I spent Tuesday with a maker of floor-preparation machines. It sells from a catalogue to flooring contractors and hire fleets, and wants a radio-controlled, self-propelled planetary concrete grinder: 680 mm working width, four grinding plates, 9.5 kW. It expects to sell 200 a year.

What users need:
- Plate speed adjustable from 300 to at least 1,000 rpm.
- At least 230 kg on the tools for hard concrete, and at least 50 kg less on request, without anyone lifting loose weights.
- Tools that stay flat where the floor's slope changes by up to 5 degrees.
- Wet and dry work: at least 35 litres of water on board, and a connection for a 76 mm extractor hose.
- The users' own diamond shoes must fit: trapezoid, with three 6 mm pins on a 34 mm circle.

Getting about on site:
- 500 kg at most, dry.
- Through a doorway 850 mm clear, and into a goods hoist 1.8 m deep, with anything it needs for travel attached.
- At least 300 m under its own power with the mains unplugged, at 25 m/min or more, and up a 10% ramp.
- One person changes the tools without a crane, with no more than 300 N at the hands.

Electrics: 400 V three-phase from a five-pin 32 A site lead, IP54 against dust and spray. A stop on the machine and one on the handset must each stop everything, as must a lost radio signal. One fault must not defeat the stop. If the handset is lost, the machine must still run from its own controls.

Hire fleets repair these machines in their own workshops, so wearing parts must be reachable with ordinary tools.

The catalogue price will be about €16,000, so the works cost should stay below €8,000. How it is made, and by whom, is open.

## Design

**1. Load cases**

- Drive: 9,500 W at 1,460 rpm is 62 N m. I allow 100 N m for short peaks.
- Ramp: 500 kg on 10% needs 490 N, and 3% rolling drag adds 147 N, about 637 N together.
- Bad floor: one plate carries the whole tool load for a moment. I plan for 260 kg, or 2.55 kN.
- Tool change: one person, 300 N.

**2. The motor stands on the grinding axis**

Four 230 mm plates on a 450 mm circle give 450 + 230 = 680 mm. The motor could sit over the wheels and drive by belt, but its 75 kg would then leave the tools, and 260 kg would fall to about 185 kg. So it stands upright over the plates, and the wheels follow 490 mm behind. It is a standard IEC 132 flange motor, which suits the cost aim and a hire workshop. An inverter sets its speed.

**3. Small gears, so that nobody has to grind teeth**

One central gear could drive all four plates directly. With 60 teeth against 90 at module 3, its pitch line would run at 13.6 m/s, which calls for ground teeth, and all plates would turn the same way. Instead a 24-tooth gear drives two plates through one 73-tooth idler each, and the other two through a further 47-tooth idler. At 1,680 rpm the shaft turns 1,440 rpm against the case, so the fastest mesh runs at 151 rad/s × 0.036 m = 5.4 m/s. Hobbed, case-hardened teeth will do, and that protects the price.

Two plates turn each way, so their torques on the machine largely cancel. All run at 5/7 of motor speed. Two pinions roll round a fixed 144-tooth sun gear and turn the whole case at 1/7. The jaw coupling is rated at 160 N m, against the 100 N m peak.

**4. A closed aluminium case hung from two bearings**

Case and lid are A356 aluminium, because iron would eat into the 500 kg. The case hangs on a steel hub in two 6016 bearings, 42 mm between centres. The bad-floor case gives 2.55 kN × 0.225 m = 574 N m, or 13.7 kN on each bearing. Their static rating is about 40 kN. The short spread keeps the head low, and I accept the high momentary load. Each plate's lower bearing enters from below against a shoulder that takes the floor's thrust, and its seal comes off from below too.

**5. Plates that rock but cannot fly out**

A 20 mm rubber cushion, squeezed by 2 mm, is there to let each plate follow the floor. At 240 rpm of the case, a plate with shoes of about 3.4 kg pulls outward with 3.4 × 25.1² × 0.225 = 480 N. A steel pilot takes that, so the rubber carries only thrust and torque. Magnets hold the shoes and their pins take the drag.

**6. The head floats on a cross pivot**

With a rigid frame, a 5 degree change of slope over 490 mm would lift one end by 43 mm. So two 40 mm pins carry the head, 385 mm above the floor, with 10 degrees of tilt each way. The chassis is two 10 mm laser-cut side plates with welded cross members. They hold pivots, weights, wheel drives and tank in one cut, where a tube frame would need a bracket for each.

**7. Weights that swing**

Loose discs would break the no-lifting rule. Two iron weights of about 27 kg swing through 150 degrees on the side plates. Their centres lie 0.29 m from the pins and move 0.54 m lengthwise, so the tool load changes by 2 × 27 × 0.54 / 0.49 = 59 kg. Disc springs and brake linings give 50 N m of friction. That holds a weight within 40 degrees of upright: 27 × 9.81 × 0.29 × sin 40° = 49 N m. Rubber sleeves catch it at both ends. Past 40 degrees it falls and can crush a hand, so each weight needs a damper sized for the full 77 N m, which brakes the fall to either side of upright and not the lift. A one-way rotary damper won't do, because lift and fall turn the same way.

**8. Wheels on their own batteries**

Each 280 mm wheel has a 24 V, 400 W worm gearmotor with a brake, giving 70 N m. Two give 140 / 0.14 = 1,000 N, against 637 N. At 36 rpm the machine travels 31.7 m/min. At full power and 80% efficiency the motors draw 42 A, so 300 m takes 9.5 minutes and 6.6 Ah of the 26 Ah on board. A pull-out pin frees each wheel for pushing.

**9. The hoist sets the handle, the tool change sets the jack**

Set to 85 degrees, the handle reaches 1.23 m behind the head's axis, which makes 1.86 m with the jack on. So it folds upright, with five index holes. A removable screw jack with a castor hooks under the front guard and carries the head in travel. It bears about 260 × 490 / 1,000 = 127 kg, and is rated for 300 kg.

For a tool change the weights go back and the jack lifts the head. I estimate that 410 N m then remains to tip the machine onto two horns at its tail. A foot pressing 400 N on the rear step takes off about 194 N m. The horns reach 1,015 mm behind the head's axis. With 90 mm less the machine would rest at 49 degrees, 17 past its balance, and catching it or lifting it back would take about 340 N.

**10. Dust, water and stops**

- Two 50 mm hoses join in a welded cross duct with a 76 mm outlet. A rubber skirt closes the gap at the floor.
- Water runs by gravity to a spout at the tools; a small pump feeds a mist nozzle ahead.
- Mains and battery gear share one welded cabinet with a sealed, overlapping door. Its leads hang in loops, so it opens with everything wired.
- Motor cable, lamp leads and water hoses cross the head pivot with slack. No wire enters the rotating case.
- A two-channel safety relay opens the contactor, the wheel supply and the drives' torque-off inputs. At "local" the machine runs only while a button is held. The handset's stop stays live there; a key switch on the left of the handle's panel bridges it only when the handset is lost.

**Making 200 a year**

- Case, lid: sand cast, with pads, seats, joint and holes machined. A die would not pay back. They need draft and even walls.
- Motor seat, weights: grey iron, sand cast.
- Gears: turned, hobbed, case hardened; only bores, the pinions' seal lands and the sun gear's pilot are ground.
- Shafts, pins, bushes: turned.
- Chassis, cabinet, handle column: laser cut, folded, welded, powder coated.
- Tank: six folded stainless sheets, TIG welded.
- Shroud: vacuum-formed ABS with 3 degrees of draft; an injection mould this wide is out of reach.
- Bought: motor, inverter, gearmotors, wheels, bearings, seals, jack, switchgear, radio.

**Assembly and service**

1. Fit spindles, gears and idlers in the open case and try their meshes; then close the lid.
2. Lower the motor seat, with hood and sun gear, onto the hub. Pointed teeth find their mesh unseen.
3. Fit plates, shroud, deck and motor.
4. Lower the welded chassis, wheels on, over the head and pin it.
5. Add guard, batteries, cabinet, tank, handle and weights.

Oil, grease, nozzle, skirt, motor and gearmotors are reached with the shroud in place. Changing the shroud itself means taking chassis, motor and deck off the head.

**Check against the brief**

- 680 mm, four plates, 9.5 kW: met.
- Plate speed: 1,200 rpm at the top, met. At 300 rpm the motor turns 420 rpm and its own fan cools little: to be tested, and if it runs hot it needs a separately driven fan.
- Tool load: about 260 kg estimated, to be weighed. Change of 59 kg: met.
- Slope: met lengthwise between head and wheels, 10 degrees each way. Where the change lies under the head, each plate must rock 2.5 degrees, or 68 mm × tan 2.5° = 3 mm at its cushion's edge. Whether the rubber yields that far under 65 kg has to be worked out; if not, it must be softer. As the case turns, two plates also come to stand on the crease, 225 mm × tan 2.5° = 10 mm off the level of the other two, which is half a cushion's thickness: missed. Each plate needs about 10 mm of sprung travel along its spindle. A twist across the machine is left to the cushions, but 450 mm × tan 5° = 39 mm is twice their thickness: missed. The head needs a second, lengthwise pivot with 5 degrees each way, to be tested. The side plates' feet, which now stop the tilt, stand 12 mm above the deck where 195 mm × tan 5° = 17 mm is needed, so they must be cut back and the tilt stopped elsewhere.
- Water: about 45 litres, met. Extractor: met, 76 mm outlet. Shoes: met, 6.2 mm holes on a 34 mm circle for the three 6 mm pins.
- Mass: planned at 440 kg dry, to be weighed.
- Doorway: met, 742 mm over the skirt. Hoist: met, 1.65 m with the jack on.
- Range: met, 6.6 Ah for 300 m, where lead-acid batteries still give about half their 26 Ah at 42 A. Speed: met, 31.7 m/min against 25. Ramp: met, 1,000 N against 637 N; with 313 kg on the wheels that needs a grip of 0.21, and rubber on dry concrete gives over 0.5.
- Tool change: not shown yet. Swinging a weight back takes (77 + 50) / 0.55 = 230 N at its tip. With a foot on the step, tipping takes about 210 N, against about 400 N by hand alone, but the jack's own 7.5 kg adds about 60 N. That is too near 300 N for an estimate: to be tested, and if it is more, the step must move back. By the same estimate the machine balances near 32 degrees, and it rests at 42, so catching it past its balance, or lifting it back, takes roughly 340 N × sin 10° / sin 17° = 200 N. A full tank would make that about 320 N, so it must be drained first.
- Supply: met, with a five-pin 32 A inlet. IP54 and single-fault stop: to be tested.
- Stops: met by the circuit. At "remote" and at "local" both buttons and a lost signal cut all drives, and the tools coast to rest. If "local" alone bypassed the handset's stop, the brief would be missed there, so that takes a two-pole key switch, turned only when the handset is lost. The mode switch feeds the key's contacts only at "local"; otherwise a key left turned would disable the handset's stop and the lost-signal stop at "remote". Running without the handset: met, with the key.
- Workshop repair: met for shoes, cushions, lower seals, skirt and linings; missed for the seals under the hood, which need the head taken apart. Would the buyer accept changing these only at an overhaul?
- Cost: not costed; parts and hours must be priced against the €8,000 before release. Unground gears, a standard motor, sand castings and laser-cut plates serve it.

Weak spots: the lid has thick bosses that need their own risers and chills, and the skirt hangs only 1 mm off the floor, so it must ride up freely as the shoes wear.

The model that follows has none of the dampers, the second pivot and the plates' sprung travel yet. I still have to work out the dampers' type and mounting, the pivot's bearings, stops and room, and the plates' springs and guides. I won't release it until all three are in it, and the buyer has answered on the hood's seals.

design.py (build123d, millimetres) builds the pieces and their assembly, and ends with product, the parts list, where each made piece names the folder of its shop programs. Its other words: bodies: what moves as one, the first standing still; joins: how the copies of a body hold; joints: a tree, each at 0 in the pose drawn; stops: copies that meet at the end of a range; couples: gears, screws, belts and cables; rolls: how it runs on the floor; cables: drawn only; order: each copy with the way it comes from, and how far; show: about six seconds of the product at work; along: threaded on before the wire is fixed; beside: lies by the product; yearly: how many are made in a year; spec: the ratings, loads, sizes and flows of such a product; drives: what moves each axis; tools: tool points with their payload. Part 1 of 6:

FILE: design.py
"""Remote-controlled planetary floor grinder, 680 mm, four plates, 9.5 kW.

The head's axis is the z axis, the front is -y and the wheels are at +y. Outlines are lists of corners;
a third number rounds that corner, or chamfers it if negative. Turned outlines are (radius, z).
"""
from functools import cache
from math import acos, asin, atan2, cos, degrees, hypot, pi, radians, sin, sqrt, tan

from build123d import *


UP, DOWN, RIGHT, LEFT, BACK, FRONT = (0, 0, 1), (0, 0, -1), (1, 0, 0), (-1, 0, 0), (0, 1, 0), (0, -1, 0)
SIDES = (-1, 1)
PITCH = {3: 0.5, 4: 0.7, 5: 0.8, 6: 1, 8: 1.25, 10: 1.5, 12: 1.75, 16: 2, 20: 2.5}
CLEAR = {3: 3.4, 4: 4.5, 5: 5.5, 6: 6.6, 8: 9, 10: 11, 12: 13.5}
CLINCH_HOLE = {6: 8.7}


def polar(r, angle, *z):
    return (r * cos(radians(angle)), r * sin(radians(angle)), *z)


def circle_of(r, count, start=0):
    return [polar(r, start + 360 * k / count) for k in range(count)]


def grid(xs, ys):
    return [(x, y) for y in ys for x in xs]


def pair(half, middle=0):
    return (middle - half, middle + half)


def apex(a, b, from_a, from_b):
    """The point at those distances from a and b, on the left of the way from a to b."""
    span = hypot(b[0] - a[0], b[1] - a[1])
    x, y = polar(from_a, degrees(atan2(b[1] - a[1], b[0] - a[0]) + acos((from_a**2 + span**2 - from_b**2) / (2 * from_a * span))))
    return (a[0] + x, a[1] + y)


# ---- Tool plates and their couplings
PLATE_D, PLATE_T, ORBIT_R = 230, 10, 225
SHOE_H, STATION_R, SHOE_PIN_R, SHOE_PIN_HOLE = 15, 92, 17, 6.2
MAGNET_D, MAGNET_T, MAGNET_POCKET = 20, 5, (20.1, 5.1)
COUPLING_R, CUSHION_D, CUSHION_T, CUSHION_SQUEEZE, SPIDER_T, SLEEVE_D, SLEEVE_RIM, SLEEVE_ROOM = 48, 136, 20, 2, 20, 15, 5, 34
PILOT_D, PILOT_L, PILOT_RECESS, PILOT_SEAT = 36, 24, 2.5, (36.2, 7)
WASHER_D, WASHER_T, END_THREAD, END_GAP = 44, 5, 24, 0.5
STATIONS = [30 + 60 * k for k in range(6)]
SPIDER_HOLES, PLATE_HOLES = circle_of(COUPLING_R, 3), circle_of(COUPLING_R, 3, 60)

# ---- Levels of the head above the floor
CUSHION_Z = SHOE_H + PLATE_T
SPIDER_Z = CUSHION_Z + CUSHION_T
CASE_Z, LOW_BEARING_Z, GEAR_Z, LID_Z, HUB_Z, SUN_Z, SEAT_Z = 76, 86, 103, 163, 194, 198, 220
DECK_Z, DECK_T, JAW_Z = 296, 10, 192
DECK_TOP = DECK_Z + DECK_T

# ---- Gearing: the plates turn at 5/7 of the motor's speed, two each way, and the carrier at 1/7
# The teeth are hobbed and case hardened but not ground, so small gears and four idlers keep every mesh under 5.5 m/s
# The two large idlers reach the oil that stands round the wall at speed, and carry it in to the main gear
MODULE, SUN_MODULE, BACKLASH, FACE, GEAR_L, GEAR_STEP = 3, 2.5, 0.15, 20, 30, 8
MAIN_TEETH, PLATE_TEETH, LARGE_TEETH, IDLER_TEETH, SUN_TEETH = 24, 36, 73, 47, 144
PINION_TEETH = PLATE_TEETH  # so both pinions meet the sun gear, whichever teeth are in mesh inside the case
SPINDLE_ANGLES = (45, 135, 225, 315)  # the second and fourth are long, and carry the pinions
SPINDLES = [polar(ORBIT_R, a) for a in SPINDLE_ANGLES]
MAIN_REACH, PLATE_REACH, IDLER_REACH, SMALL_REACH = (MODULE * (a + b) / 2 for a, b in ((LARGE_TEETH, MAIN_TEETH), (LARGE_TEETH, PLATE_TEETH), (LARGE_TEETH, IDLER_TEETH), (IDLER_TEETH, MAIN_TEETH)))
INNER_IDLERS = [apex(p, (0, 0), PLATE_REACH, MAIN_REACH) for p in SPINDLES[1::2]]  # the large ones, from the main gear to a long spindle
OUTER_IDLERS = [apex(a, b, SMALL_REACH, IDLER_REACH) for a, b in zip(SPINDLES[::2], INNER_IDLERS)]  # from a large idler to a short spindle
IDLERS, IDLER_Z, IDLER_SINK, IDLER_FOOT_D, IDLER_BOSS_R, IDLER_PAD_R = INNER_IDLERS + OUTER_IDLERS, 107, 20, 32, 26, 18
TOOTH_POINT = 4.6  # depth of the cones that point the ends of the sun gear's and the pinions' teeth
CARRIER_RATIO = 1 / (1 + SUN_TEETH / PINION_TEETH * PLATE_TEETH / MAIN_TEETH)

# ---- Bearings (bore, outside, width, inner ring's shoulder), seals (bore, outside, width) and DIN 6885 keys (width, height, length)
B6207, B6011, B6016, B6004, B6205 = (35, 72, 17, 47.2), (55, 90, 18, 66), (80, 125, 22, 94.5), (20, 42, 12, 27), (25, 52, 15, 33.6)
SPINDLE_SEAL, SHAFT_SEAL = (45, 62, 8), (55, 80, 8)
END_KEY, GEAR_KEY, STUB_KEY, MOTOR_KEY, AXLE_KEY, CLUTCH_KEY = (8, 7, 16), (10, 8, 22), (8, 7, 28), (10, 8, 70), (8, 7, 63), (6, 6, 28)
KEY_DEPTH, KEYWAY_RISE = {6: 3.5, 8: 4, 10: 5}, {6: 2.8, 8: 3.3, 10: 3.3}


def journal(bearing):
    return bearing[0] + 0.01  # k5


def housing(bearing):
    return bearing[1] - 0.02  # N7, for a bearing with C3 play


def tight_housing(bearing):
    return bearing[1] - 0.03  # P7, for a bearing with C3 play in aluminium


def sliding_housing(bearing):
    return bearing[1] + 0.04  # F7: the ring floats along its seat


SHAFT_D, END_D, END_JOURNAL, GEAR_BORE, END_BORE = journal(B6207), 30, 29.97, 35.03, 30.02
LOCK_WASHERS, LOCK_WASHER_T, SEALING_RING_T = {8: (8.7, 13.5), 10: (10.7, 16.6), 12: (13, 19.5)}, 2, 1.5

# ---- Gear case and lid
CASE_R, CASE_WALL, CASE_FLOOR, PAD, CAST_DRAFT = 325, 9, 8, 2, 2
CASE_H = LID_Z - CASE_Z
CORD_D, CORD_GROOVE = 2.5, (3, 2)  # the lid lies metal on metal, and squeezes a round cord by a fifth
BOLT_R, BOLT_BOSS_R, LID_T, LID_PAD, FLOAT = 306, 14, 12, 4, 0.5
LID_BOLTS, LID_DOWELS = circle_of(BOLT_R, 16, 11.25), circle_of(BOLT_R, 2)
DOWEL_D, DOWEL_L, DOWEL_PRESS, DOWEL_PLAY, DOWEL_SLOT = 8, 20, 0.03, 0.02, 2
CAP_HOLES, SEAL_HOLES, HUB_HOLES, SUN_HOLES = circle_of(45, 8), circle_of(45, 4), circle_of(60, 6), circle_of(98, 6)
FILLER_R, G_HALF, FILLER_PIPE = 235, (20.955, 1.814), (26, 65)  # the filler stands inboard of the oil at speed
DRAIN, FILLER, PLUG_D, PLUG_PITCH = polar(294, 157.5), polar(FILLER_R, -14), 16, 1.5
HUB_FLANGE, SPIGOT, MAIN_GAP, SUN_WEB = 14, 6, 20, 10
MAIN_BEARING_Z = (SEAT_Z + SPIGOT, SEAT_Z + SPIGOT + B6016[2] + MAIN_GAP)
LOCK_NUT_Z = MAIN_BEARING_Z[1] + B6016[2]

# ---- Hood that turns with the carrier, and keeps the grease on the sun gear and the dust off it
HOOD_Z, HOOD_H, HOOD_T, HOOD_EYE, HOOD_WALL, HOOD_R, HOOD_PORT_D = 183, 55, 1.2, 126.5, (278, 280), 319, 32
HOOD_HOLES, HOOD_FOAM, HOOD_TOP = circle_of(BOLT_R, 8, 22.5), (570, 590, 11), HOOD_Z + HOOD_H + HOOD_T
NIPPLES = [apex((0, 0), p, FILLER_R, SUN_MODULE * PINION_TEETH / 2) for p in SPINDLES[1::2]]  # over the pinions' teeth; they pass under the oil port
BULKHEAD_D, BULKHEAD_HOLE = 12, 12.5

# ---- Main motor: IEC 132, flange B5 (FF265), shaft 38 x 80
FLANGE_D, FLANGE_T, REGISTER_D, MOTOR_SHAFT_D, MOTOR_SHAFT_L = 300, 14, 230, 38, 80
MOTOR_HOLES = circle_of(265 / 2, 4, 45)
JAW_D, JAW_HUB, JAW_GAP, STAR_T, SET_SCREW_L = 65, 35, 20, 15, 10  # jaw coupling of size 28
MOTOR_Z = JAW_Z + JAW_HUB + JAW_GAP + MOTOR_SHAFT_L
MOTOR_TOP, COWL_Z, COWL_R, COWL_TOP_R, FIN_R, STATOR_R = 838, 712, 160, 140, 150, 120
BOX_HALF, BOX_FRONT, BOX_Z = 66, -232, (430, 545)
SEAT_R, SEAT_FLANGE = 180, 16
DECK_R, DECK_HOLES, SHROUD_HOLES = 222, circle_of(166, 8, 22.5), circle_of(203, 6, 30)

# ---- Shroud, skirt and lamps
SHROUD_R, SHROUD_Z, RIM_Z, CROWN_R, SHROUD_WALL, SHROUD_DRAFT, SHROUD_EYE = 364, 50, 252, 305, 4, 3, 184
RIM_R = SHROUD_R - (RIM_Z - SHROUD_Z) * tan(radians(SHROUD_DRAFT))
RECESS_Z, NOSE_Z, NOSE_SLOPE = 260, 304, 32
RECESS = [(-108, -420), (108, -420), (108, -290), (-108, -290)]
SIDE_RECESS_ANGLE, SIDE_RECESS_HALF, SIDE_RECESS_R = -14, 100, 315
NOSE = [(-40, -304), (40, -304), (62, -274), (40, -246), (-40, -246), (-62, -274)]
OIL_ANGLE, OIL_PORT_D, OIL_REACH, OIL_LAP = -58, 50, 38, 6
OIL_PORT, OIL_SCREW = polar(FILLER_R, OIL_ANGLE), polar(FILLER_R + OIL_REACH, OIL_ANGLE)
PORT_R, PORT_ANGLE, PORT_RISE, PORT_L, PORT_D, PORT_T, PORT_SCREW = 260, 30, 35, 85, 50, 3, (42, 30)
GASKET_T, GASKET_GAP = 1, 0.8
WATER_Y, WATER_Z, HOSE_X, HOSE_HOLE, NOZZLE_DIP, NOZZLE_NUT_D = -203, 284, 25, 20, 25, 15  # hose and pipe pass over the breather at WATER_Z
SPOUT_X, SPOUT_D, SPOUT_WALL, SPOUT_BEND, SPOUT_HOLE, SPOUT_STAND, SPOUT_AIM = -18, 8, 1, 16, 13.5, 7, 45
WATER_HOLES = [((HOSE_X, WATER_Y - 5), HOSE_HOLE), ((SPOUT_X, WATER_Y - 2), SPOUT_HOLE)]
STUD_Z, STUD_COUNT = 100, 8  # round heads that keep the skirt off the shroud's wall
SHROUD_NUT_D, STRAP_PLATE = 7, (14, 34, 2)
SKIRT_R, SKIRT_T, SKIRT_Z = 367, 4, (1, 172)
STRAP_ANGLES, STRAP_W, STRAP_T, STRAP_Z, STRAP_LAP, STRAP_SCREW = (-115, -65, 15, 165), 25, 2, 125, 42, 30
LAMP_X, LAMP_Y, LAMP_Z, LAMP_D, LAMP_L, LAMP_W = 225, -160, 348, 66, 62, 70

# ---- Chassis: two side plates (y, z) and what is welded between them
INNER, SIDE_T = 185, 10
OUTER = INNER + SIDE_T
PIVOT_Z, TILT, FOOT_Y, FOOT_R, LUG_T = 385, 10, 85, 10, 15
FOOT_Z = PIVOT_Z - FOOT_R - (PIVOT_Z - DECK_TOP - FOOT_R - (FOOT_Y - FOOT_R) * sin(radians(TILT))) / cos(radians(TILT))
AXLE_Y, WHEEL_D, WHEEL_W, WHEEL_X = 490, 280, 80, 302
AXLE_Z = WHEEL_D / 2
FLOOR_Z, FLOOR_T, FLOOR_Y = 474, 6, (320, 786)
FOOT_BARS, FOOT_BAR_D = [(652, 222), (899, 440)], 30  # the second is the step for tipping
CLEAT_AT, CLEAT, CLEAT_HOLES, CLEAT_BORE = (838, 428), (64, 36, 22), grid(pair(22), (0,)), 18  # grips the supply cable, inside the left horn
CABLE_TRAY, CABLE_TRAY_T = [(592, 343), (765, 343), (765, 364)], 3  # keeps the boot off the cables
DUCT, DUCT_W, DUCT_WALL, INLET_X, OUTLET_D = (640, 412), 100, 3, 55, 76
# For a change of tools the jack lifts the head 19 degrees; a foot on the step and a pull on the handle then tip the machine onto the two horns of its tail, at 42 degrees
HORN = [(700, 300, 60), (1015, 420, 22), (1015, 466, 22), (700, 466, 15)]
SIDE_OUTLINE = [(-FOOT_Y, FOOT_Z, FOOT_R), (FOOT_Y, FOOT_Z, FOOT_R), (FOOT_Y, 400, 20), (150, 468, 20), (340, 468, 20), (415, 420, 20), (405, 300, 40),
                (405, 65, 30), (575, 65, 30), (685, 215, 28), *HORN, (690, 560, 10), (720, 590, 8), (700, 640, 10),
                (722, 1040, 10), (700, 1135, 25), (632, 1135, 25), (592, 1030, 15), (580, 800, 15), (500, 770, 15), (465, 705, 15), (130, 602, 20),
                (30, 575, 20), (-FOOT_Y, 430, 30)]
SIDE_WINDOWS = [[(205, 500, 8), (300, 500, 8), (225, 585, 8)], [(335, 510, 8), (365, 600, 8), (275, 575, 8)], [(440, 565, 8), (510, 570, 8), (500, 635, 8), (420, 610, 8)],
                [(625, 600, 8), (665, 640, 8), (672, 790, 8), (625, 760, 8)], [(625, 830, 8), (675, 850, 8), (682, 990, 8), (632, 990, 8)],
                [(706, 374, 8), (765, 374, 8), (796, 390, 8), (796, 444, 8), (706, 444, 8)]]
BUSH_D, BUSH_PRESS, BUSH_BORE, BUSH_RIM, JOURNAL_D, END_PLAY = 32, 0.06, 25, 1.5, 24.88, 1
PIVOT_BORE, PIVOT_BUSH_D, BUSH_LAND, BUSH_FLARE, LUG_X = 40, 48, 4, 0.5, OUTER + END_PLAY + BUSH_RIM

# ---- Guard round the motor
GUARD_T, GUARD_FRONT, GUARD_HALF, GUARD_CORNER, GUARD_Z, GUARD_CORNER_Z = 8, -282, 99, -148, (376, 505), (428, 533)
GUARD_BOLTS = [(20, 505), (65, 552), (105, 515)]
GUARD_NOTCH, GUARD_LOW_NOTCH, GUARD_EYE, WASHER_M10 = (34, 6), (92, 4), (16, 20), (10.5, 20, 2)

# ---- Transport jack: it hooks under the guard's low notch and is screwed to its eye, and carries the head clear of the floor on a castor
JACK_CLEAR = 50  # wound right in, the castor hangs so far above the floor: the hooks go on and off with worn shoes or none
JACK_Y, JACK_W, JACK_Z, JACK_WALL, JACK_ARM_Z = -510, 50, (JACK_CLEAR + 215, JACK_CLEAR + 710), 3, 420
JACK_PLATE_W, JACK_T, JACK_PLAY, CASTOR_D, CASTOR_TRAIL, CRANK_R = 70, 8, 1, 160, 35, 110

# ---- Swing weights (y, z about their pin)
WEIGHT_PIN, WEIGHT_X, WEIGHT_T, WEIGHT_EYE, WEIGHT_DRAFT, ARM_HALF, SWING, PEG_REACH = (400, 510), 272, 60, 66, 2, 38, 150, 120
REST_R, BUFFER_SEAT, BUFFER_Z = 35, 30, (48, 104)  # a rubber sleeve at each end of the swing
# Four disc springs press the eye between two linings with 4.2 kN: 50 N m holds a weight within 40 degrees of upright, and brakes its fall
LINING, PRESSURE_WASHER, PIN_FLATS, DISC_SPRING, DISC_FITTED, DISC_COUNT = (25.2, 44, 3), (50, 3), 20, (25.4, 50, 2), 2.5, 4
WEIGHT_LOW = PIVOT_Z + REST_R - WEIGHT_PIN[1]
WEIGHT_OUTLINE = [(ARM_HALF, -ARM_HALF, 34), (ARM_HALF, ARM_HALF, 34), (-150, ARM_HALF, 30), (-260, 108, 25), (-445, 108, 25), (-560, 40, 20), (-540, -50, 20),
                  (-450, WEIGHT_LOW, 25), (-290, WEIGHT_LOW, 25), (-170, -ARM_HALF, 30)]
WEIGHT_GRIP = 22
WEIGHT_RECESS = [(-250, 5, 18), (-295, 62, 18), (-425, 66, 18), (-470, 25, 18), (-425, -35, 18), (-310, -45, 18)]
PEG = tuple(c + d for c, d in zip(WEIGHT_PIN, polar(hypot(PEG_REACH, ARM_HALF + REST_R), degrees(atan2(ARM_HALF + REST_R, -PEG_REACH)) - SWING)))

# ---- Wheel drives, along x
GEARBOX_W, GEARBOX_HOLES, HOUSING_L, HOUSING_SPIGOT, HOUSING_FLANGE = 90, circle_of(42.5, 4, 45), 57, 8, 12
GEARBOX_X = INNER - GEARBOX_W / 2
WHEEL_HUB_X, WHEEL_HUB_L, RIM_X, RIM_T, RIM_HOLES, RIM_BORE = OUTER + HOUSING_L + 6, 42, 26, 5, circle_of(68, 4, 45), 112
CLUTCH_R, DISC_R, DISC_T, DISC_HUB, DISC_BORE = 40, 55, 15, 32, 22
PLUNGER_D, PLUNGER_PIN, PLUNGER_HOLE, PLUNGER_STROKE = 20, 10, 10.3, 10
DISC_X = WHEEL_HUB_X + WHEEL_HUB_L + 2 * BUSH_RIM + 0.3

# ---- Water tank: the corners of its inside, right half
TANK_T, TANK_HALF, TANK_Y, TANK_TOP, KNEE_Z, TANK_LOW, TANK_SLOPE = 1.5, 182, (232, 600), 1056, 853, 583, 15
PANEL_HALF, CHEEK, CREASE_Y, BROW, BROW_Y = 92, (148, 254), 520, (97, 305, 1008), 352
TANK_BRACKETS, TANK_BRACKET_T, TANK_SCREW_DROP = (385, 550), 6, 32
TANK_FILLER, TANK_OUTLET, TANK_DRAIN = (0, 520), (60, 272), (-60, 252)
PUMP_AT, PUMP_HOLES, TAP_AT, PORT_HEIGHT = (455, 290), grid(pair(27), pair(45)), (455, 445), 24  # inside the right side plate; both plates are drilled alike

# ---- Battery tray and cabinet
TRAY_T, BATTERY, BATTERY_Y = 2, (166, 175, 125), 476
BATTERY_PAD, PAD_SQUEEZED, STRAP_HALF, STRAP_REACH = (46, 100, 6), 4, 25, 110
BATTERY_X, STRAP_INNER = (BATTERY[0] + PAD_SQUEEZED) / 2, BATTERY[1] / 2 + PAD_SQUEEZED
TRAY_HALF = BATTERY_X + BATTERY[0] / 2 + PAD_SQUEEZED
STRAP_HOLES = grid(pair(BATTERY_X), pair(STRAP_REACH, BATTERY_Y))
CABINET_T, CABINET_HALF, CABINET_Y, CABINET_TOP = 1.5, 181.5, (608.5, 805), 1020
CABINET_FEET, CABINET_TIES = grid(pair(160), (655, 772)), grid(pair(60), (690,))
FRAME_T, FRAME_OPENING, DOOR_SEAL, DOOR_SEAL_T, DOOR_GAP, DOOR_PLAY, DOOR_FLANGE = 2, (335, 515), 12, 6, 4, 1, 20
DOOR_HINGES, DOOR_SWING, KNUCKLE_D, KNUCKLE_L = (560, 880), 110, 12, 40
DOOR_SCREWS, GUSSET, BONDED_SEAL = grid((-159,), (498, 996)), 32, (6.7, 11, 1)
BACKPLATE_T, BACKPLATE_GAP, BACKPLATE_HALF, BACKPLATE_Z, BACKPLATE_NOTCH = 6, 8, 165, (491, 1003), (-6, 36, 520)
BACKPLATE_Y = CABINET_Y[0] - CABINET_T + BACKPLATE_GAP + BACKPLATE_T
BACKPLATE_HOLES = [(-155, 580), (155, 685), (-110, 990), (155, 990)]
INVERTER_AT, INVERTER, INVERTER_HOLES = (-95, 788), (140, 260, 165), grid(pair(60), pair(122))  # with 100 mm of free air above and below
DRIVERS_AT, DRIVER, DRIVER_HOLES = [(-70, 525), (100, 525)], (118, 66, 35), grid(pair(53), (0,))
RECEIVER_AT, RECEIVER, RECEIVER_HOLES = (4, 616), (48, 110, 30), grid((0,), pair(49))
RAILS_AT, RAIL_L, RAIL_H, RAIL_HOLES = [(80, 915), (80, 765)], 170, 7.5, grid(pair(75), (0,))
BREAKER, CONTACTOR, CHARGER, FUSE, RELAY, TERMINALS, SAFETY = (72, 85, 70), (45, 80, 90), (63, 125, 113), (18, 80, 62), (36, 82, 62), (24, 56, 45), (22.5, 99, 114)
BREAKER_X, CONTACTOR_X, CHARGER_BREAKER_X, SAFETY_X, CHARGER_X, FUSE_X, RELAY_X, TERMINALS_X = 32, 93, 127, 151, 31, 77, 109, 145
FUSE_AT, FUSE_ROOM, FEED_THROUGH = (-125, 632), 36, (18, 20)  # the main fuse sits inside the door's reach, on a stud through the front wall; the stud's length outside and inside
BOARD_AT, BOARD, BOARD_HOLES, BOARD_GAP = (100, 615), (130, 100, 1.6), grid(pair(60), pair(45)), 10
EARTH_AT, FLOOR_EARTH, COVER_EARTH = grid((20, 70), (684,)), (-160, 715), (5, 770)
FANS, EXHAUSTS, VENT, FAN_HOLES = grid((-30, 100), (570,)), grid((-30, 100), (935,)), 88, grid(pair(52.5), pair(52.5))
INLET_AT, INLET_HOLES, ISOLATOR_AT, HOLSTER_AT = (5, 700), grid(pair(30), pair(30)), (85, 800), (-135, 590)
MAIN_SWITCH_AT, MAIN_SWITCH, MAIN_SWITCH_HOLES = (85, 700), (62, 62, 64), grid(pair(24), pair(24))
CLIP_REACH, CLIP_Z, LOOP_DROP, MAINS_D = 30, (662, 770), 75, 10  # a clip on the door and one on the wall hold the loop of the 400 V lead
LOOP_X = CABINET_HALF - CLIP_REACH
GROMMET_HOLE, GLAND_D, GLAND_AT, ANTENNA_AT = 25, 25, (-65, 745), (140, 775)
LOW_GRIPS, TOP_GRIPS, LOW_GROMMET, FRONT_GROMMET = grid(pair(110), (720,)), [(-160, 738), (-160, 770), (160, 738)], (65, 745), (15, 502)
HANDLE_CABLE_D, WHEEL_CABLE_D, HEAD_WAYS, BATTERY_WAYS = 7, 9, [(x, y, 5) for x, y in grid(pair(3.5), pair(3.5))], [(0, 0, 7)]  # x, y and diameter in a grommet

# ---- Handle, about its hinge; z runs up the column
BRIDGE_T, BRIDGE_Y, HINGE, LEAN, FOLD = 10, (607, 722), (665, 1100), 6, 105
WASHER_M6 = (6.4, 12, 1.6)
BRIDGE_Z = CABINET_TOP + WASHER_M6[2]
COLUMN_HALF, COLUMN_DEEP, COLUMN_Z, COLUMN_T, CAP_T = 110, 28, (-42, 505), 2, 10
SECTOR_R, SECTOR_T, INDEX_R, INDEX_ANGLE, INDEX_STEPS = 62, 10, 75, 75, (0, 45, 65, 85, FOLD)
STOP_R, STOP_ANGLE, STOP_D, STOP_L, STOP_PLAY, OVERRUN = 45, 250, 12, 24, 0.8, 1
INDEX_AT, STOP_AT = polar(INDEX_R, INDEX_ANGLE), polar(STOP_R, STOP_ANGLE)
STOP_DOWEL, STOP_ACCESS = (HINGE[0] + STOP_AT[0], HINGE[1] + STOP_AT[1]), 20  # reamer, dowel and puller pass through a hole in the side plate
HINGE_LUG_X, HINGE_BAR_D, SHOULDER_D, SHOULDER_L, SHOULDER_THREAD = COLUMN_HALF + SECTOR_T + 1.5, 32, 20, 20, 22
PANEL_W, PANEL_DEEP, PANEL_Z, PANEL_CHIN, PANEL_T, PANEL_BASE_T = 244, 44, (215, 500), 35, 1.5, 2
SCREEN_Z, SCREEN, SCREEN_HOLES, CONTROL_Z, CONTROL_X = 348, (208, 140), grid(pair(90), pair(63)), 457, (-78, -26, 26, 78)
RESET_AT, RUN_AT, KEY_AT, PEG_AT, PANEL_PEG = (-72, 268), (-50, 426), (-50, 426), (-50, 305), (8, 80)  # on the fascia (x, z), and on the box's right and left side (y, z)
FASCIA_HALF, FASCIA_CHIN, FASCIA_TAPER, FASCIA_T, FASCIA_HOLES, CHIN_HOLES = 116, 42, 20, 3, grid(pair(110), (260, 488)), grid(pair(92), (-20,))
FASCIA_SEAL, FASCIA_GAP = (6, 5), 3.5  # the foam's width and thickness
COLUMN_GRIPS = [(-1, 375), (-1, 335), (1, 165)]
BAR_D, BAR_HALF, BAR_REACH, BAR_BEND, BAR_RISE, CLAMP_L, CLAMP_H = 28, 265, 190, 60, 18, 196, 20
CLAMP_HOLES, SADDLE_HOLES, SADDLE_COUNTERBORE = grid(pair(80), pair(22)), grid(pair(40), pair(22)), (11, 7)
BAR_Z = COLUMN_Z[1] + CAP_T + CLAMP_H + 0.5


# ================================================================ Drawing aids
def wire_through(corners, closed=True):
    """Lines through (point, size) corners, rounded where size is positive and chamfered where it is negative."""
    runs = []
    for k, (p, size) in enumerate(corners):
        if not size:
            runs.append([p])
            continue
        a, b = (corners[k - 1][0] - p).normalized(), (corners[(k + 1) % len(corners)][0] - p).normalized()
        half = radians(a.get_angle(b)) / 2
        back = size / tan(half) if size > 0 else -size
        middle = [p + (a + b).normalized() * (size / sin(half) - size)] if size > 0 else []
        runs.append([p + a * back, *middle, p + b * back])
    edges = []
    for k, run in enumerate(runs):
        if len(run) > 1:
            edges.append(Edge.make_three_point_arc(*run) if len(run) == 3 else Edge.make_line(*run))
        following = runs[(k + 1) % len(runs)][0]
        if (closed or k + 1 < len(runs)) and (following - run[-1]).length > 1e-6:
            edges.append(Edge.make_line(run[-1], following))
    return Wire(edges)


def outline(corners, plane=Plane.XY):
    """A face on that plane, looking along its normal."""
    face = Face(wire_through([(plane.from_local_coords((c[0], c[1])), c[2] if len(c) > 2 else 0) for c in corners]))
    return face if face.normal_at().dot(plane.z_dir) > 0 else -face


def oblong(w, h, r=0, middle=(0, 0)):
    (x0, x1), (y0, y1) = pair(w / 2, middle[0]), pair(h / 2, middle[1])
    return [(x0, y0, r), (x1, y0, r), (x1, y1, r), (x0, y1, r)]


def on(z, points):
    return [(x, y, z) for x, y in points]


def turned(corners):
    return Solid.revolve(outline(corners, Plane.XZ), 360, Axis.Z)


def ring(bore, outside, length, edge=0.5):
    return [(bore / 2, 0, -edge), (outside / 2, 0, -edge), (outside / 2, length, -edge), (bore / 2, length, -edge)]


def rod(start, way, d, length):
    return Solid.make_cylinder(d / 2, length, Plane(start, z_dir=way))


def block(xs, ys, zs):
    return Solid.make_box(xs[1] - xs[0], ys[1] - ys[0], zs[1] - zs[0], Plane((xs[0], ys[0], zs[0])))


def place(point, way=UP, x=None):
    return Location(Plane(point, x_dir=x or (BACK if abs(Vector(way).X) > 0.9 else Vector(BACK).cross(Vector(way)) if abs(Vector(way).Y) < 0.9 else RIGHT), z_dir=way))


def drill(points, d, depth, way=DOWN):
    add([rod(p, way, d, depth) for p in points], mode=Mode.SUBTRACT)


def drill_blind(points, d, depth, way=DOWN):
    hole = turned([(0, 0), (d / 2, 0), (d / 2, depth), (0, depth + 0.3 * d)])
    add([place(p, way) * hole for p in points], mode=Mode.SUBTRACT)


def tap_blind(points, d, depth, way=DOWN):
    """A thread of that depth; the tapping drill goes three pitches further."""
    drill_blind(points, d - PITCH[d], depth + 3 * PITCH[d], way)
    drill(points, d, depth, way)


def key_shape(key, floor, z, height):
    """A round-ended key, or its seat, on the +x side of a shaft."""
    return Solid.extrude(outline(oblong(key[0], key[2], key[0] / 2), Plane.YZ.offset(floor)), (height, 0, 0)).moved(Pos(0, 0, z))


def key_seat(key, d, z):
    add(key_shape(key, d / 2 - KEY_DEPTH[key[0]], z, key[1]), mode=Mode.SUBTRACT)


def keyway(key, d, length):
    add(block((0, d / 2 + KEYWAY_RISE[key[0]]), pair(key[0] / 2), (0, length)), mode=Mode.SUBTRACT)


def tip_r(teeth, module=MODULE):
    return module * (teeth + 2) / 2


def cut_teeth(teeth, z0, z1, module=MODULE):
    """Involute gaps, 20 degrees, with a tooth on +x."""
    pitch_r = module * teeth / 2
    base_r, root_r = pitch_r * cos(radians(20)), pitch_r - 1.25 * module
    involute = lambda r: degrees(sqrt(max(r / base_r, 1) ** 2 - 1) - acos(min(base_r / r, 1)))
    half = lambda r: degrees((pi * module / 2 - BACKLASH) / 2 / pitch_r) + involute(pitch_r) - involute(r)
    radii, edges = (root_r, pitch_r - module / 4, tip_r(teeth, module) + 0.2), []
    for k in range(teeth):
        middle, following = 360 * k / teeth, 360 * (k + 1) / teeth
        rising, falling = ([polar(r, middle + s * half(r), z0) for r in radii] for s in SIDES)
        edges += [Edge.make_three_point_arc(*rising), Edge.make_line(rising[-1], falling[-1]), Edge.make_three_point_arc(*falling[::-1]),
                  Edge.make_line(falling[0], polar(root_r, following - half(root_r), z0))]
    gaps = Face(Wire.make_circle(tip_r(teeth, module) + 5, Plane.XY.offset(z0)), [Wire(edges)])
    extrude(gaps, z1 - z0, dir=UP, mode=Mode.SUBTRACT)


def tooth_gaps(teeth, z):
    """The middle of each gap of the sun gear or a pinion, on the pitch circle."""
    return on(z, circle_of(SUN_MODULE * teeth / 2, teeth, 180 / teeth))


def point_teeth(teeth, z, way):
    """A 90 degree cone in each gap leaves the teeth a ridge at that end, so that they find their mesh unseen."""
    cone = turned([(0, -0.2), (TOOTH_POINT + 0.2, -0.2), (0, TOOTH_POINT)])
    cones = [Location(p, (0, 0, degrees(atan2(p[1], p[0])))) * place((0, 0, 0), way) * cone for p in tooth_gaps(teeth, z)]
    for every_other in (cones[::2], cones[1::2]):
        add(every_other, mode=Mode.SUBTRACT)


def folded(flats, t, r, out):
    """Sheet through flat polygons (x, y, z[, corner radius]), each sharing an edge with an earlier one. It is t thick toward out on the first, and r is the inside radius."""
    flats = [[(Vector(c[:3]), c[3] if len(c) > 3 else 0) for c in flat] for flat in flats]
    middles = [sum((p for p, _ in flat), Vector()) / len(flat) for flat in flats]
    normal = (flats[0][0][0] - middles[0]).cross(flats[0][1][0] - middles[0]).normalized()
    normals, bends, kept = [normal if normal.dot(Vector(out)) > 0 else -normal], [], list(flats)

    def trimmed(flat, point, way):
        result = []
        for (p, size), (q, _) in zip(flat, flat[1:] + flat[:1]):
            a, b = (p - point).dot(way), (q - point).dot(way)
            result += [(p, size)] * (a > -1e-6) + ([(p + (q - p) * (a / (a - b)), 0)] if a * b < -1e-9 else [])
        return result

    for k, flat in enumerate(flats[1:], 1):
        j, shared = next((j, s) for j in range(k) if len(s := [p for p, _ in flat if any((p - q).length < 1e-6 for q, _ in flats[j])]) == 2)
        along = (shared[1] - shared[0]).normalized()
        back, onward = ((v - along * v.dot(along)).normalized() for v in (middles[j] - shared[0], middles[k] - shared[0]))
        axis, angle = onward.cross(back).normalized(), 180 - back.get_angle(onward)
        normals.append(normals[j].rotate(Axis((0, 0, 0), axis), angle))
        radius = r + t if onward.dot(normals[j]) > 0 else -r
        setback = abs(radius) * tan(radians(angle) / 2)
        starts = shared[0] + back * setback, shared[0] + onward * setback
        kept[j], kept[k] = trimmed(kept[j], starts[0], back), trimmed(kept[k], starts[1], onward)
        bends.append((j, k, starts, (back, onward), along, Axis(starts[0] + normals[j] * radius, axis), angle))
    solids = [Solid.extrude(Face(wire_through(flat)), n * t) for flat, n in zip(kept, normals)]
    for j, k, starts, ways, along, axis, angle in bends:
        spans = [[(p - s).dot(along) for p, _ in kept[i] if abs((p - s).dot(w)) < 1e-4] for i, s, w in zip((j, k), starts, ways)]
        a, b = starts[0] + along * max(map(min, spans)), starts[0] + along * min(map(max, spans))
        solids.append(Solid.revolve(Face(Wire.make_polygon([a, b, b + normals[j] * t, a + normals[j] * t])), angle, axis))
    return solids[0].fuse(*solids[1:], tol=1e-4).clean()


def channel(path, xs, t, r, out, corner=0):
    """A strip between two x, folded along a path of (y, z)."""
    ends = lambda k: corner if k in (0, len(path) - 1) else 0
    return folded([[(xs[0], *path[k], ends(k)), (xs[1], *path[k], ends(k)), (xs[1], *path[k + 1], ends(k + 1)), (xs[0], *path[k + 1], ends(k + 1))] for k in range(len(path) - 1)], t, r, out)


def trough(path, ys, t, r, out, corner=0):
    """A strip between two y, folded along a path of (x, z)."""
    ends = lambda k: corner if k in (0, len(path) - 1) else 0
    return folded([[(path[i][0], y, path[i][1], ends(i)) for i, y in ((k, ys[0]), (k, ys[1]), (k + 1, ys[1]), (k + 1, ys[0]))] for k in range(len(path) - 1)], t, r, out)


def flange(a, b, way, depth, gap=0.3):
    """A flat that stands on the edge a to b, and keeps a gap to its neighbours."""
    a, b, way = Vector(a), Vector(b), Vector(way)
    step = (b - a).normalized() * gap
    return [tuple(p) for p in (a, b, b - step + way * gap, b - step + way * depth, a + step + way * depth, a + step + way * gap)]


def grown(corners, by):
    """An anticlockwise polygon with each side moved outward."""
    result = []
    for k, c in enumerate(corners):
        a, b = ((Vector(q[:2]) - Vector(p[:2])).normalized().cross(Vector(UP)) for p, q in ((corners[k - 1], c), (c, corners[(k + 1) % len(corners)])))
        p = Vector(c[:2]) + (a + b) * (by / (1 + a.dot(b)))
        result.append((p.X, p.Y, *(r + by * (1 if a.cross(b).Z > 0 else -1) for r in c[2:])))
    return result


def frustum(corners, z0, z1, by0, by1):
    return Solid.make_loft([outline(grown(corners, by), Plane.XY.offset(z)).outer_wire() for z, by in ((z0, by0), (z1, by1))], ruled=True)


# ================================================================ Tool plates and couplings
SHOE_PINS = [(STATION_R + x, y) for x, y in circle_of(SHOE_PIN_R, 3, 180)]
PIN_HOLES = [polar(hypot(x, y), a + degrees(atan2(y, x))) for a in STATIONS for x, y in SHOE_PINS]
MAGNETS, RIM_HOLE_D, PLATE_RIM_HOLES = [polar(STATION_R, a) for a in STATIONS], 5, [polar(108, a) for a in STATIONS]


def make_tool_plate():
    with BuildPart() as part:
        with BuildSketch():
            Circle(PLATE_D / 2)
            Circle(8, mode=Mode.SUBTRACT)
            with Locations(SPIDER_HOLES):
                Circle(SLEEVE_ROOM / 2, mode=Mode.SUBTRACT)
            with PolarLocations(90, 6):  # slots to lever the shoes off
                RectangleRounded(30, 10, 2, mode=Mode.SUBTRACT)
        extrude(amount=PLATE_T)
        drill(on(0, PLATE_HOLES), 10, PLATE_T, UP)
        drill(on(0, PIN_HOLES), SHOE_PIN_HOLE, PLATE_T, UP)
        drill(on(0, MAGNETS), *MAGNET_POCKET, UP)
        drill(on(0, PLATE_RIM_HOLES), RIM_HOLE_D, PLATE_T, UP)
        drill([(0, 0, PLATE_T)], *PILOT_SEAT)
    return part.part


def make_cushion():
    with BuildPart() as part:
        with BuildSketch():
            Circle(CUSHION_D / 2)
            Circle(WASHER_D / 2 + 2, mode=Mode.SUBTRACT)
            with Locations(SPIDER_HOLES + PLATE_HOLES):
                Circle(SLEEVE_D / 2, mode=Mode.SUBTRACT)
        extrude(amount=CUSHION_T)
    return part.part


SLEEVE_L = CUSHION_T - CUSHION_SQUEEZE
SLEEVE = [(5.25, -SLEEVE_RIM), (13, -SLEEVE_RIM, -0.5), (13, 0), (SLEEVE_D / 2, 0), (SLEEVE_D / 2, SLEEVE_L, -0.8), (5.25, SLEEVE_L)]
PILOT_WEB = PILOT_RECESS + WASHER_T
CENTRING_PILOT = [(END_BORE / 2, 0, -0.3), (WASHER_D / 2, 0, -0.5), (WASHER_D / 2, PILOT_WEB, -0.5), (PILOT_D / 2, PILOT_WEB), (PILOT_D / 2, PILOT_L, -1), (13.5, PILOT_L, -0.5), (13.5, PILOT_WEB),
                  (CLEAR[10] / 2, PILOT_WEB), (CLEAR[10] / 2, PILOT_RECESS), (END_BORE / 2, PILOT_RECESS)]


def make_centring_pilot():
    """Clamps the drive flange. Its nose takes the plate's outward pull, and leaves the plate free to rock on the cushion."""
    with BuildPart() as part:
        revolve(outline(CENTRING_PILOT, Plane.XZ), Axis.Z)
    return part.part


def make_cushion_sleeve():
    with BuildPart() as part:
        add(turned(SLEEVE))
    return part.part


def make_drive_flange():
    with BuildPart() as part:
        with BuildSketch() as star:
            Circle(29)
            with PolarLocations(COUPLING_R / 2, 3):
                SlotCenterToCenter(COUPLING_R, 30)
            fillet([v for v in star.vertices() if hypot(v.X, v.Y) < 30], 10)
            with Locations(SPIDER_HOLES):
                Circle(5, mode=Mode.SUBTRACT)
            Circle(END_BORE / 2, mode=Mode.SUBTRACT)
        extrude(amount=SPIDER_T)
        chamfer([e for e in part.edges().group_by(Axis.Z)[-1] if abs(e.length - pi * END_BORE) < 0.01], 1)
        keyway(END_KEY, END_D, SPIDER_T)
    return part.part


def make_end_washer():
    with BuildPart() as part:
        Cylinder(WASHER_D / 2, WASHER_T, align=(Align.CENTER, Align.CENTER, Align.MIN))
        Hole(CLEAR[10] / 2)
    return part.part


# ================================================================ Shafts and gears
# Spindles and the drive shaft have z = 0 under their lower bearing.
SPINDLE_FOOT, COLLAR_Z = SPIDER_Z - PILOT_RECESS + END_GAP - LOW_BEARING_Z, SPIDER_Z + SPIDER_T - LOW_BEARING_Z
SHORT_TOP, LONG_TOP = LID_Z + B6207[2] - END_GAP - LOW_BEARING_Z, SEAT_Z - END_GAP - LOW_BEARING_Z
FLANGE_KEY_Z, PINION_KEY_Z = SPIDER_Z + SPIDER_T / 2 - LOW_BEARING_Z, (SUN_Z + SEAT_Z) / 2 - LOW_BEARING_Z
GEAR_KEY_Z = GEAR_Z + GEAR_L / 2 - LOW_BEARING_Z
SPINDLE_BASE = [(0, SPINDLE_FOOT), (END_JOURNAL / 2, SPINDLE_FOOT, -1), (END_JOURNAL / 2, COLLAR_Z), (SPINDLE_SEAL[0] / 2, COLLAR_Z, -1), (SPINDLE_SEAL[0] / 2, 0, -1), (SHAFT_D / 2, 0)]
SHORT_SPINDLE = [*SPINDLE_BASE, (SHAFT_D / 2, SHORT_TOP, -1), (0, SHORT_TOP)]
LONG_SPINDLE = [*SPINDLE_BASE, (SHAFT_D / 2, SHORT_TOP, -1), (END_JOURNAL / 2, SHORT_TOP), (END_JOURNAL / 2, LONG_TOP, -1), (0, LONG_TOP)]
SHORT_SPINDLE_KEYS = [(END_KEY, END_D, FLANGE_KEY_Z), (GEAR_KEY, SHAFT_D, GEAR_KEY_Z)]
LONG_SPINDLE_KEYS = [*SHORT_SPINDLE_KEYS, (END_KEY, END_D, PINION_KEY_Z)]


def keyed_shaft(profile, keys, ends):
    with BuildPart() as part:
        add(turned(profile))
        for z, way in ends:
            tap_blind([(0, 0, z)], 10, END_THREAD, way)
        for key in keys:
            key_seat(*key)
    return part.part


def make_short_spindle():
    return keyed_shaft(SHORT_SPINDLE, SHORT_SPINDLE_KEYS, [(SPINDLE_FOOT, UP), (SHORT_TOP, DOWN)])


def make_long_spindle():
    return keyed_shaft(LONG_SPINDLE, LONG_SPINDLE_KEYS, [(SPINDLE_FOOT, UP), (LONG_TOP, DOWN)])


DRIVE_SHOULDER, DRIVE_COLLAR, DRIVE_NECK, DRIVE_TOP = (z - LOW_BEARING_Z for z in (GEAR_Z + GEAR_L, LID_Z, JAW_Z, JAW_Z + JAW_HUB))
DRIVE_SHAFT = [(0, END_GAP), (SHAFT_D / 2, END_GAP, -1), (SHAFT_D / 2, DRIVE_SHOULDER), (22.5, DRIVE_SHOULDER, -0.5), (22.5, DRIVE_COLLAR - 4), (31, DRIVE_COLLAR - 4, -0.5), (31, DRIVE_COLLAR, -0.5),
               (journal(B6011) / 2, DRIVE_COLLAR), (journal(B6011) / 2, DRIVE_NECK, -1), (END_JOURNAL / 2, DRIVE_NECK), (END_JOURNAL / 2, DRIVE_TOP, -1), (0, DRIVE_TOP)]
DRIVE_SHAFT_KEYS = [(GEAR_KEY, SHAFT_D, GEAR_KEY_Z), (STUB_KEY, END_D, (DRIVE_NECK + DRIVE_TOP) / 2)]


def make_drive_shaft():
    return keyed_shaft(DRIVE_SHAFT, DRIVE_SHAFT_KEYS, [(END_GAP, UP)])


def gear_blank(tip, bore, hub, z0, length):
    """Teeth of that tip radius from z0 up, on a hub of that diameter."""
    top = [(hub / 2, z0 + FACE), (hub / 2, length)] if length > z0 + FACE else []
    return [(bore / 2, 0, -0.8), (hub / 2, 0, -0.5), (hub / 2, z0), (tip, z0), (tip, z0 + FACE), *top, (bore / 2, length, -0.8)]


PINION_L, GEAR_HUB = SEAT_Z - LID_Z - B6207[2], 47
MAIN_GEAR = gear_blank(tip_r(MAIN_TEETH), GEAR_BORE, GEAR_HUB, GEAR_STEP, GEAR_L)
PLATE_GEAR = gear_blank(tip_r(PLATE_TEETH), GEAR_BORE, GEAR_HUB, GEAR_STEP, GEAR_L)
PINION = gear_blank(tip_r(PINION_TEETH, SUN_MODULE), END_BORE, SPINDLE_SEAL[0], PINION_L - FACE, PINION_L)


def keyed_gear(blank, key, d, length, teeth, module=MODULE):
    with BuildPart() as part:
        revolve(outline(blank, Plane.XZ), Axis.Z)
        keyway(key, d, length)
        cut_teeth(teeth, 0, length, module)
    return part.part


def make_main_gear():
    """The short spindles carry the same gear."""
    return keyed_gear(MAIN_GEAR, GEAR_KEY, SHAFT_D, GEAR_L, MAIN_TEETH)


def make_plate_gear():
    return keyed_gear(PLATE_GEAR, GEAR_KEY, SHAFT_D, GEAR_L, PLATE_TEETH)


def make_pinion():
    with BuildPart() as part:
        add(keyed_gear(PINION, END_KEY, END_D, PINION_L, PINION_TEETH, SUN_MODULE))
        point_teeth(PINION_TEETH, PINION_L, DOWN)
    return part.part


IDLER_L, IDLER_STEP = 2 * B6004[2] + 2, GEAR_Z + GEAR_STEP - IDLER_Z
IDLER_WINDOWS, WINDOW_D, LARGE_WINDOWS, LARGE_WINDOW_D = circle_of(44, 6), 24, circle_of(69, 7), 50


def idler_blank(tip):
    return [(housing(B6004) / 2, 0, -0.8), (28, 0, -0.5), (28, IDLER_STEP), (tip, IDLER_STEP), (tip, IDLER_STEP + FACE), (28, IDLER_STEP + FACE), (28, IDLER_L, -0.5),
            (18.5, IDLER_L), (18.5, 2 * B6004[2]), (housing(B6004) / 2, 2 * B6004[2])]


IDLER, LARGE_IDLER = idler_blank(tip_r(IDLER_TEETH)), idler_blank(tip_r(LARGE_TEETH))


def idler_gear(blank, teeth, windows, d):
    with BuildPart() as part:
        revolve(outline(blank, Plane.XZ), Axis.Z)
        drill(on(IDLER_L, windows), d, IDLER_L)
        cut_teeth(teeth, 0, IDLER_L)
    return part.part


def make_idler():
    return idler_gear(IDLER, IDLER_TEETH, IDLER_WINDOWS, WINDOW_D)


def make_large_idler():
    return idler_gear(LARGE_IDLER, LARGE_TEETH, LARGE_WINDOWS, LARGE_WINDOW_D)


SUN_H, SUN_PILOT, SUN_TIP, SUN_RIM = SEAT_Z - SUN_Z, B6016[1] - 0.1, tip_r(SUN_TEETH, SUN_MODULE), 165
SUN_GEAR = [(SUN_RIM, 0, -1), (SUN_TIP, 0), (SUN_TIP, SUN_H), (SUN_PILOT / 2, SUN_H), (SUN_PILOT / 2, SUN_H + SPIGOT, -0.8), (56, SUN_H + SPIGOT, -0.5), (56, SUN_H - SUN_WEB), (SUN_RIM, SUN_H - SUN_WEB)]


def make_sun_gear():
    with BuildPart() as part:
        add(turned(SUN_GEAR))
        drill(on(SUN_H, SUN_HOLES), CLEAR[10], SUN_WEB)
        cut_teeth(SUN_TEETH, 0, SUN_H, SUN_MODULE)
        point_teeth(SUN_TEETH, 0, UP)
    return part.part


# An idler's pin stands on its wide foot, which is pressed into the case. Its tip is free: the lid only keeps the spacer down.
IDLER_COLLAR, IDLER_BOSS_BORE, IDLER_TIP_D = GEAR_Z - IDLER_Z, IDLER_FOOT_D - 0.05, B6004[0] - 0.05
IDLER_FOOT, IDLER_PIN_TOP = IDLER_COLLAR - IDLER_SINK + 1, LID_Z - 2 - IDLER_Z
IDLER_PIN = [(0, IDLER_FOOT), (IDLER_FOOT_D / 2, IDLER_FOOT, -1), (IDLER_FOOT_D / 2, IDLER_COLLAR), (18, IDLER_COLLAR, -0.5), (18, -2, -0.5), (13, -2), (13, 0, -0.5), (journal(B6004) / 2, 0),
             (journal(B6004) / 2, 2 * B6004[2]), (IDLER_TIP_D / 2, 2 * B6004[2] + 1), (IDLER_TIP_D / 2, IDLER_PIN_TOP, -1.5), (0, IDLER_PIN_TOP)]

GEAR_SPACER = ring(SHAFT_D + 0.2, 45, LID_Z - GEAR_Z - GEAR_L)
IDLER_SPACER = ring(B6004[0] + 0.2, 25, LID_Z - END_GAP - IDLER_Z - 2 * B6004[2], 0.3)
INNER_SPACER = ring(B6016[0] + 0.2, 92, MAIN_GAP)
OUTER_SPACER = ring(113, B6016[1] - 0.2, MAIN_GAP)


def turned_piece(profile):
    with BuildPart() as part:
        revolve(outline(profile, Plane.XZ), Axis.Z)
    return part.part


def make_idler_pin():
    return turned_piece(IDLER_PIN)


def make_gear_spacer():
    return turned_piece(GEAR_SPACER)


def make_idler_spacer():
    return turned_piece(IDLER_SPACER)


def make_inner_spacer():
    return turned_piece(INNER_SPACER)


def make_outer_spacer():
    return turned_piece(OUTER_SPACER)


HUB_SEAT, HUB_THREAD, HUB_TOP, HUB_SPIGOT, HUB_BORE = MAIN_BEARING_Z[0] - HUB_Z, LOCK_NUT_Z - HUB_Z - 1, LOCK_NUT_Z + 17 - HUB_Z, 4, JAW_D + 3
CARRIER_HUB = [(HUB_BORE / 2, -HUB_SPIGOT, -0.5), (SHAFT_SEAL[1] / 2 - 0.02, -HUB_SPIGOT, -0.8), (SHAFT_SEAL[1] / 2 - 0.02, 0), (74, 0, -0.5), (74, HUB_FLANGE, -1), (46, HUB_FLANGE), (46, HUB_SEAT, -0.5), (journal(B6016) / 2, HUB_SEAT),
               (journal(B6016) / 2, HUB_THREAD - 4), (38.4, HUB_THREAD - 4), (38.4, HUB_THREAD), (B6016[0] / 2, HUB_THREAD), (B6016[0] / 2, HUB_TOP, -1.5), (HUB_BORE / 2, HUB_TOP, -1)]  # M80 x 2 for the KM16 nut
HUB_COUNTERBORE = (15, 8)


def make_carrier_hub():
    with BuildPart() as part:
        revolve(outline(CARRIER_HUB, Plane.XZ), Axis.Z)
        drill(on(HUB_FLANGE, HUB_HOLES), CLEAR[8], HUB_FLANGE)
        drill(on(HUB_FLANGE, HUB_HOLES), *HUB_COUNTERBORE)
    return part.part


# The five lower bearings go in from below, up against a shoulder that takes the floor's thrust. A seal carrier or the centre cap closes each seat, and holds the outer ring.
BEARING_FLOOR, CAP_T_LOW, CAP_DOME, CAP_RING, CAP_GROOVE = LOW_BEARING_Z - CASE_Z, 6, 12, (68, 2.5), (3, 6.5)
CAP_SPIGOT_R, SEAL_FLOOR, DUST_FACE, SEAL_SINK = B6207[1] / 2 - 0.04, 1, SPIDER_Z + SPIDER_T + 7 - CASE_Z, 13.44
RETAINER = [(54, -CAP_T_LOW, -1), (54, 0), (CAP_SPIGOT_R, 0), (CAP_SPIGOT_R, CAP_GROOVE[0]), *((CAP_RING[0] / 2, z) for z in CAP_GROOVE), (CAP_SPIGOT_R, CAP_GROOVE[1]), (CAP_SPIGOT_R, BEARING_FLOOR, -0.8)]
CENTRE_CAP = [(0, -CAP_DOME), (34, -CAP_DOME, -2), (34, -CAP_T_LOW), *RETAINER, (31, BEARING_FLOOR), (31, BEARING_FLOOR - 2), (25, BEARING_FLOOR - 2), (25, -5), (0, -5)]
SEAL_CARRIER = [(32, -CAP_T_LOW), *RETAINER, (SPINDLE_SEAL[1] / 2, BEARING_FLOOR, -0.5), (SPINDLE_SEAL[1] / 2, SEAL_FLOOR), (SPINDLE_SEAL[0] / 2 + 1, SEAL_FLOOR), (SPINDLE_SEAL[0] / 2 + 1, DUST_FACE), (32, DUST_FACE)]


def make_centre_cap():
    with BuildPart() as part:
        revolve(outline(CENTRE_CAP, Plane.XZ), Axis.Z)
        drill(on(0, CAP_HOLES), CLEAR[6], CAP_T_LOW)
    return part.part


def make_seal_carrier():
    """Holds the oil seal; a V-ring runs in its recess and flings the grit off. It unscrews from below, with the head in place."""
    with BuildPart() as part:
        revolve(outline(SEAL_CARRIER, Plane.XZ), Axis.Z)
        with Locations([place(p, DOWN) for p in on(-CAP_T_LOW, SEAL_HOLES)]):
            CounterSinkHole(CLEAR[6] / 2, SEAL_SINK / 2, CAP_T_LOW, 90)
    return part.part


# ================================================================ Castings of the head
# With stock, these give the raw casting: more metal on the machined faces.
LEAN_IN = tan(radians(CAST_DRAFT))


def boss(at, r, z0, z1, stock=None, foot=4):
    """A drafted boss of radius r at z1, which blends into the face at z0. Its top is rounded, unless it has stock to be faced."""
    root, top = r + (z1 - z0) * LEAN_IN, (r, z1, 1.5) if stock is None else (r - stock * LEAN_IN, z1 + stock)
    return Pos(*at) * turned([(0, z0 - 1), (root + foot + 0.5, z0 - 1), (root + foot + 0.5, z0), (root, z0, foot), top, (0, top[1])])


def pad(at, r, z0, z1):
    """A low pad with sloping sides, of radius r at z1."""
    return Pos(*at) * turned([(0, z0), (r + abs(z1 - z0), z0), (r, z1), (0, z1)])


def rib(angle, r0, r1, z, height):
    section = [(-8, z - 1), (8, z - 1), (8, z), (4, z, 3.5), (3, z + height, 2), (-3, z + height, 2), (-4, z, 3.5), (-8, z)]
    return Rot(0, 0, angle) * Solid.extrude(outline(section, Plane.YZ.offset(r0)), (r1 - r0, 0, 0))


def stepped_bore(at, steps):
    """A hole through (radius, z) steps."""
    return Pos(*at) * turned([(0, steps[0][1]), *steps, (0, steps[-1][1])])


def runner(x0, x1, parting):
    """Lies on the parting; a casting keeps a short pad of it."""
    return Solid.extrude(outline([(-20, parting), (20, parting), (18, parting + 10, 3), (-18, parting + 10, 3)], Plane.YZ.offset(x0)), (x1 - x0, 0, 0))
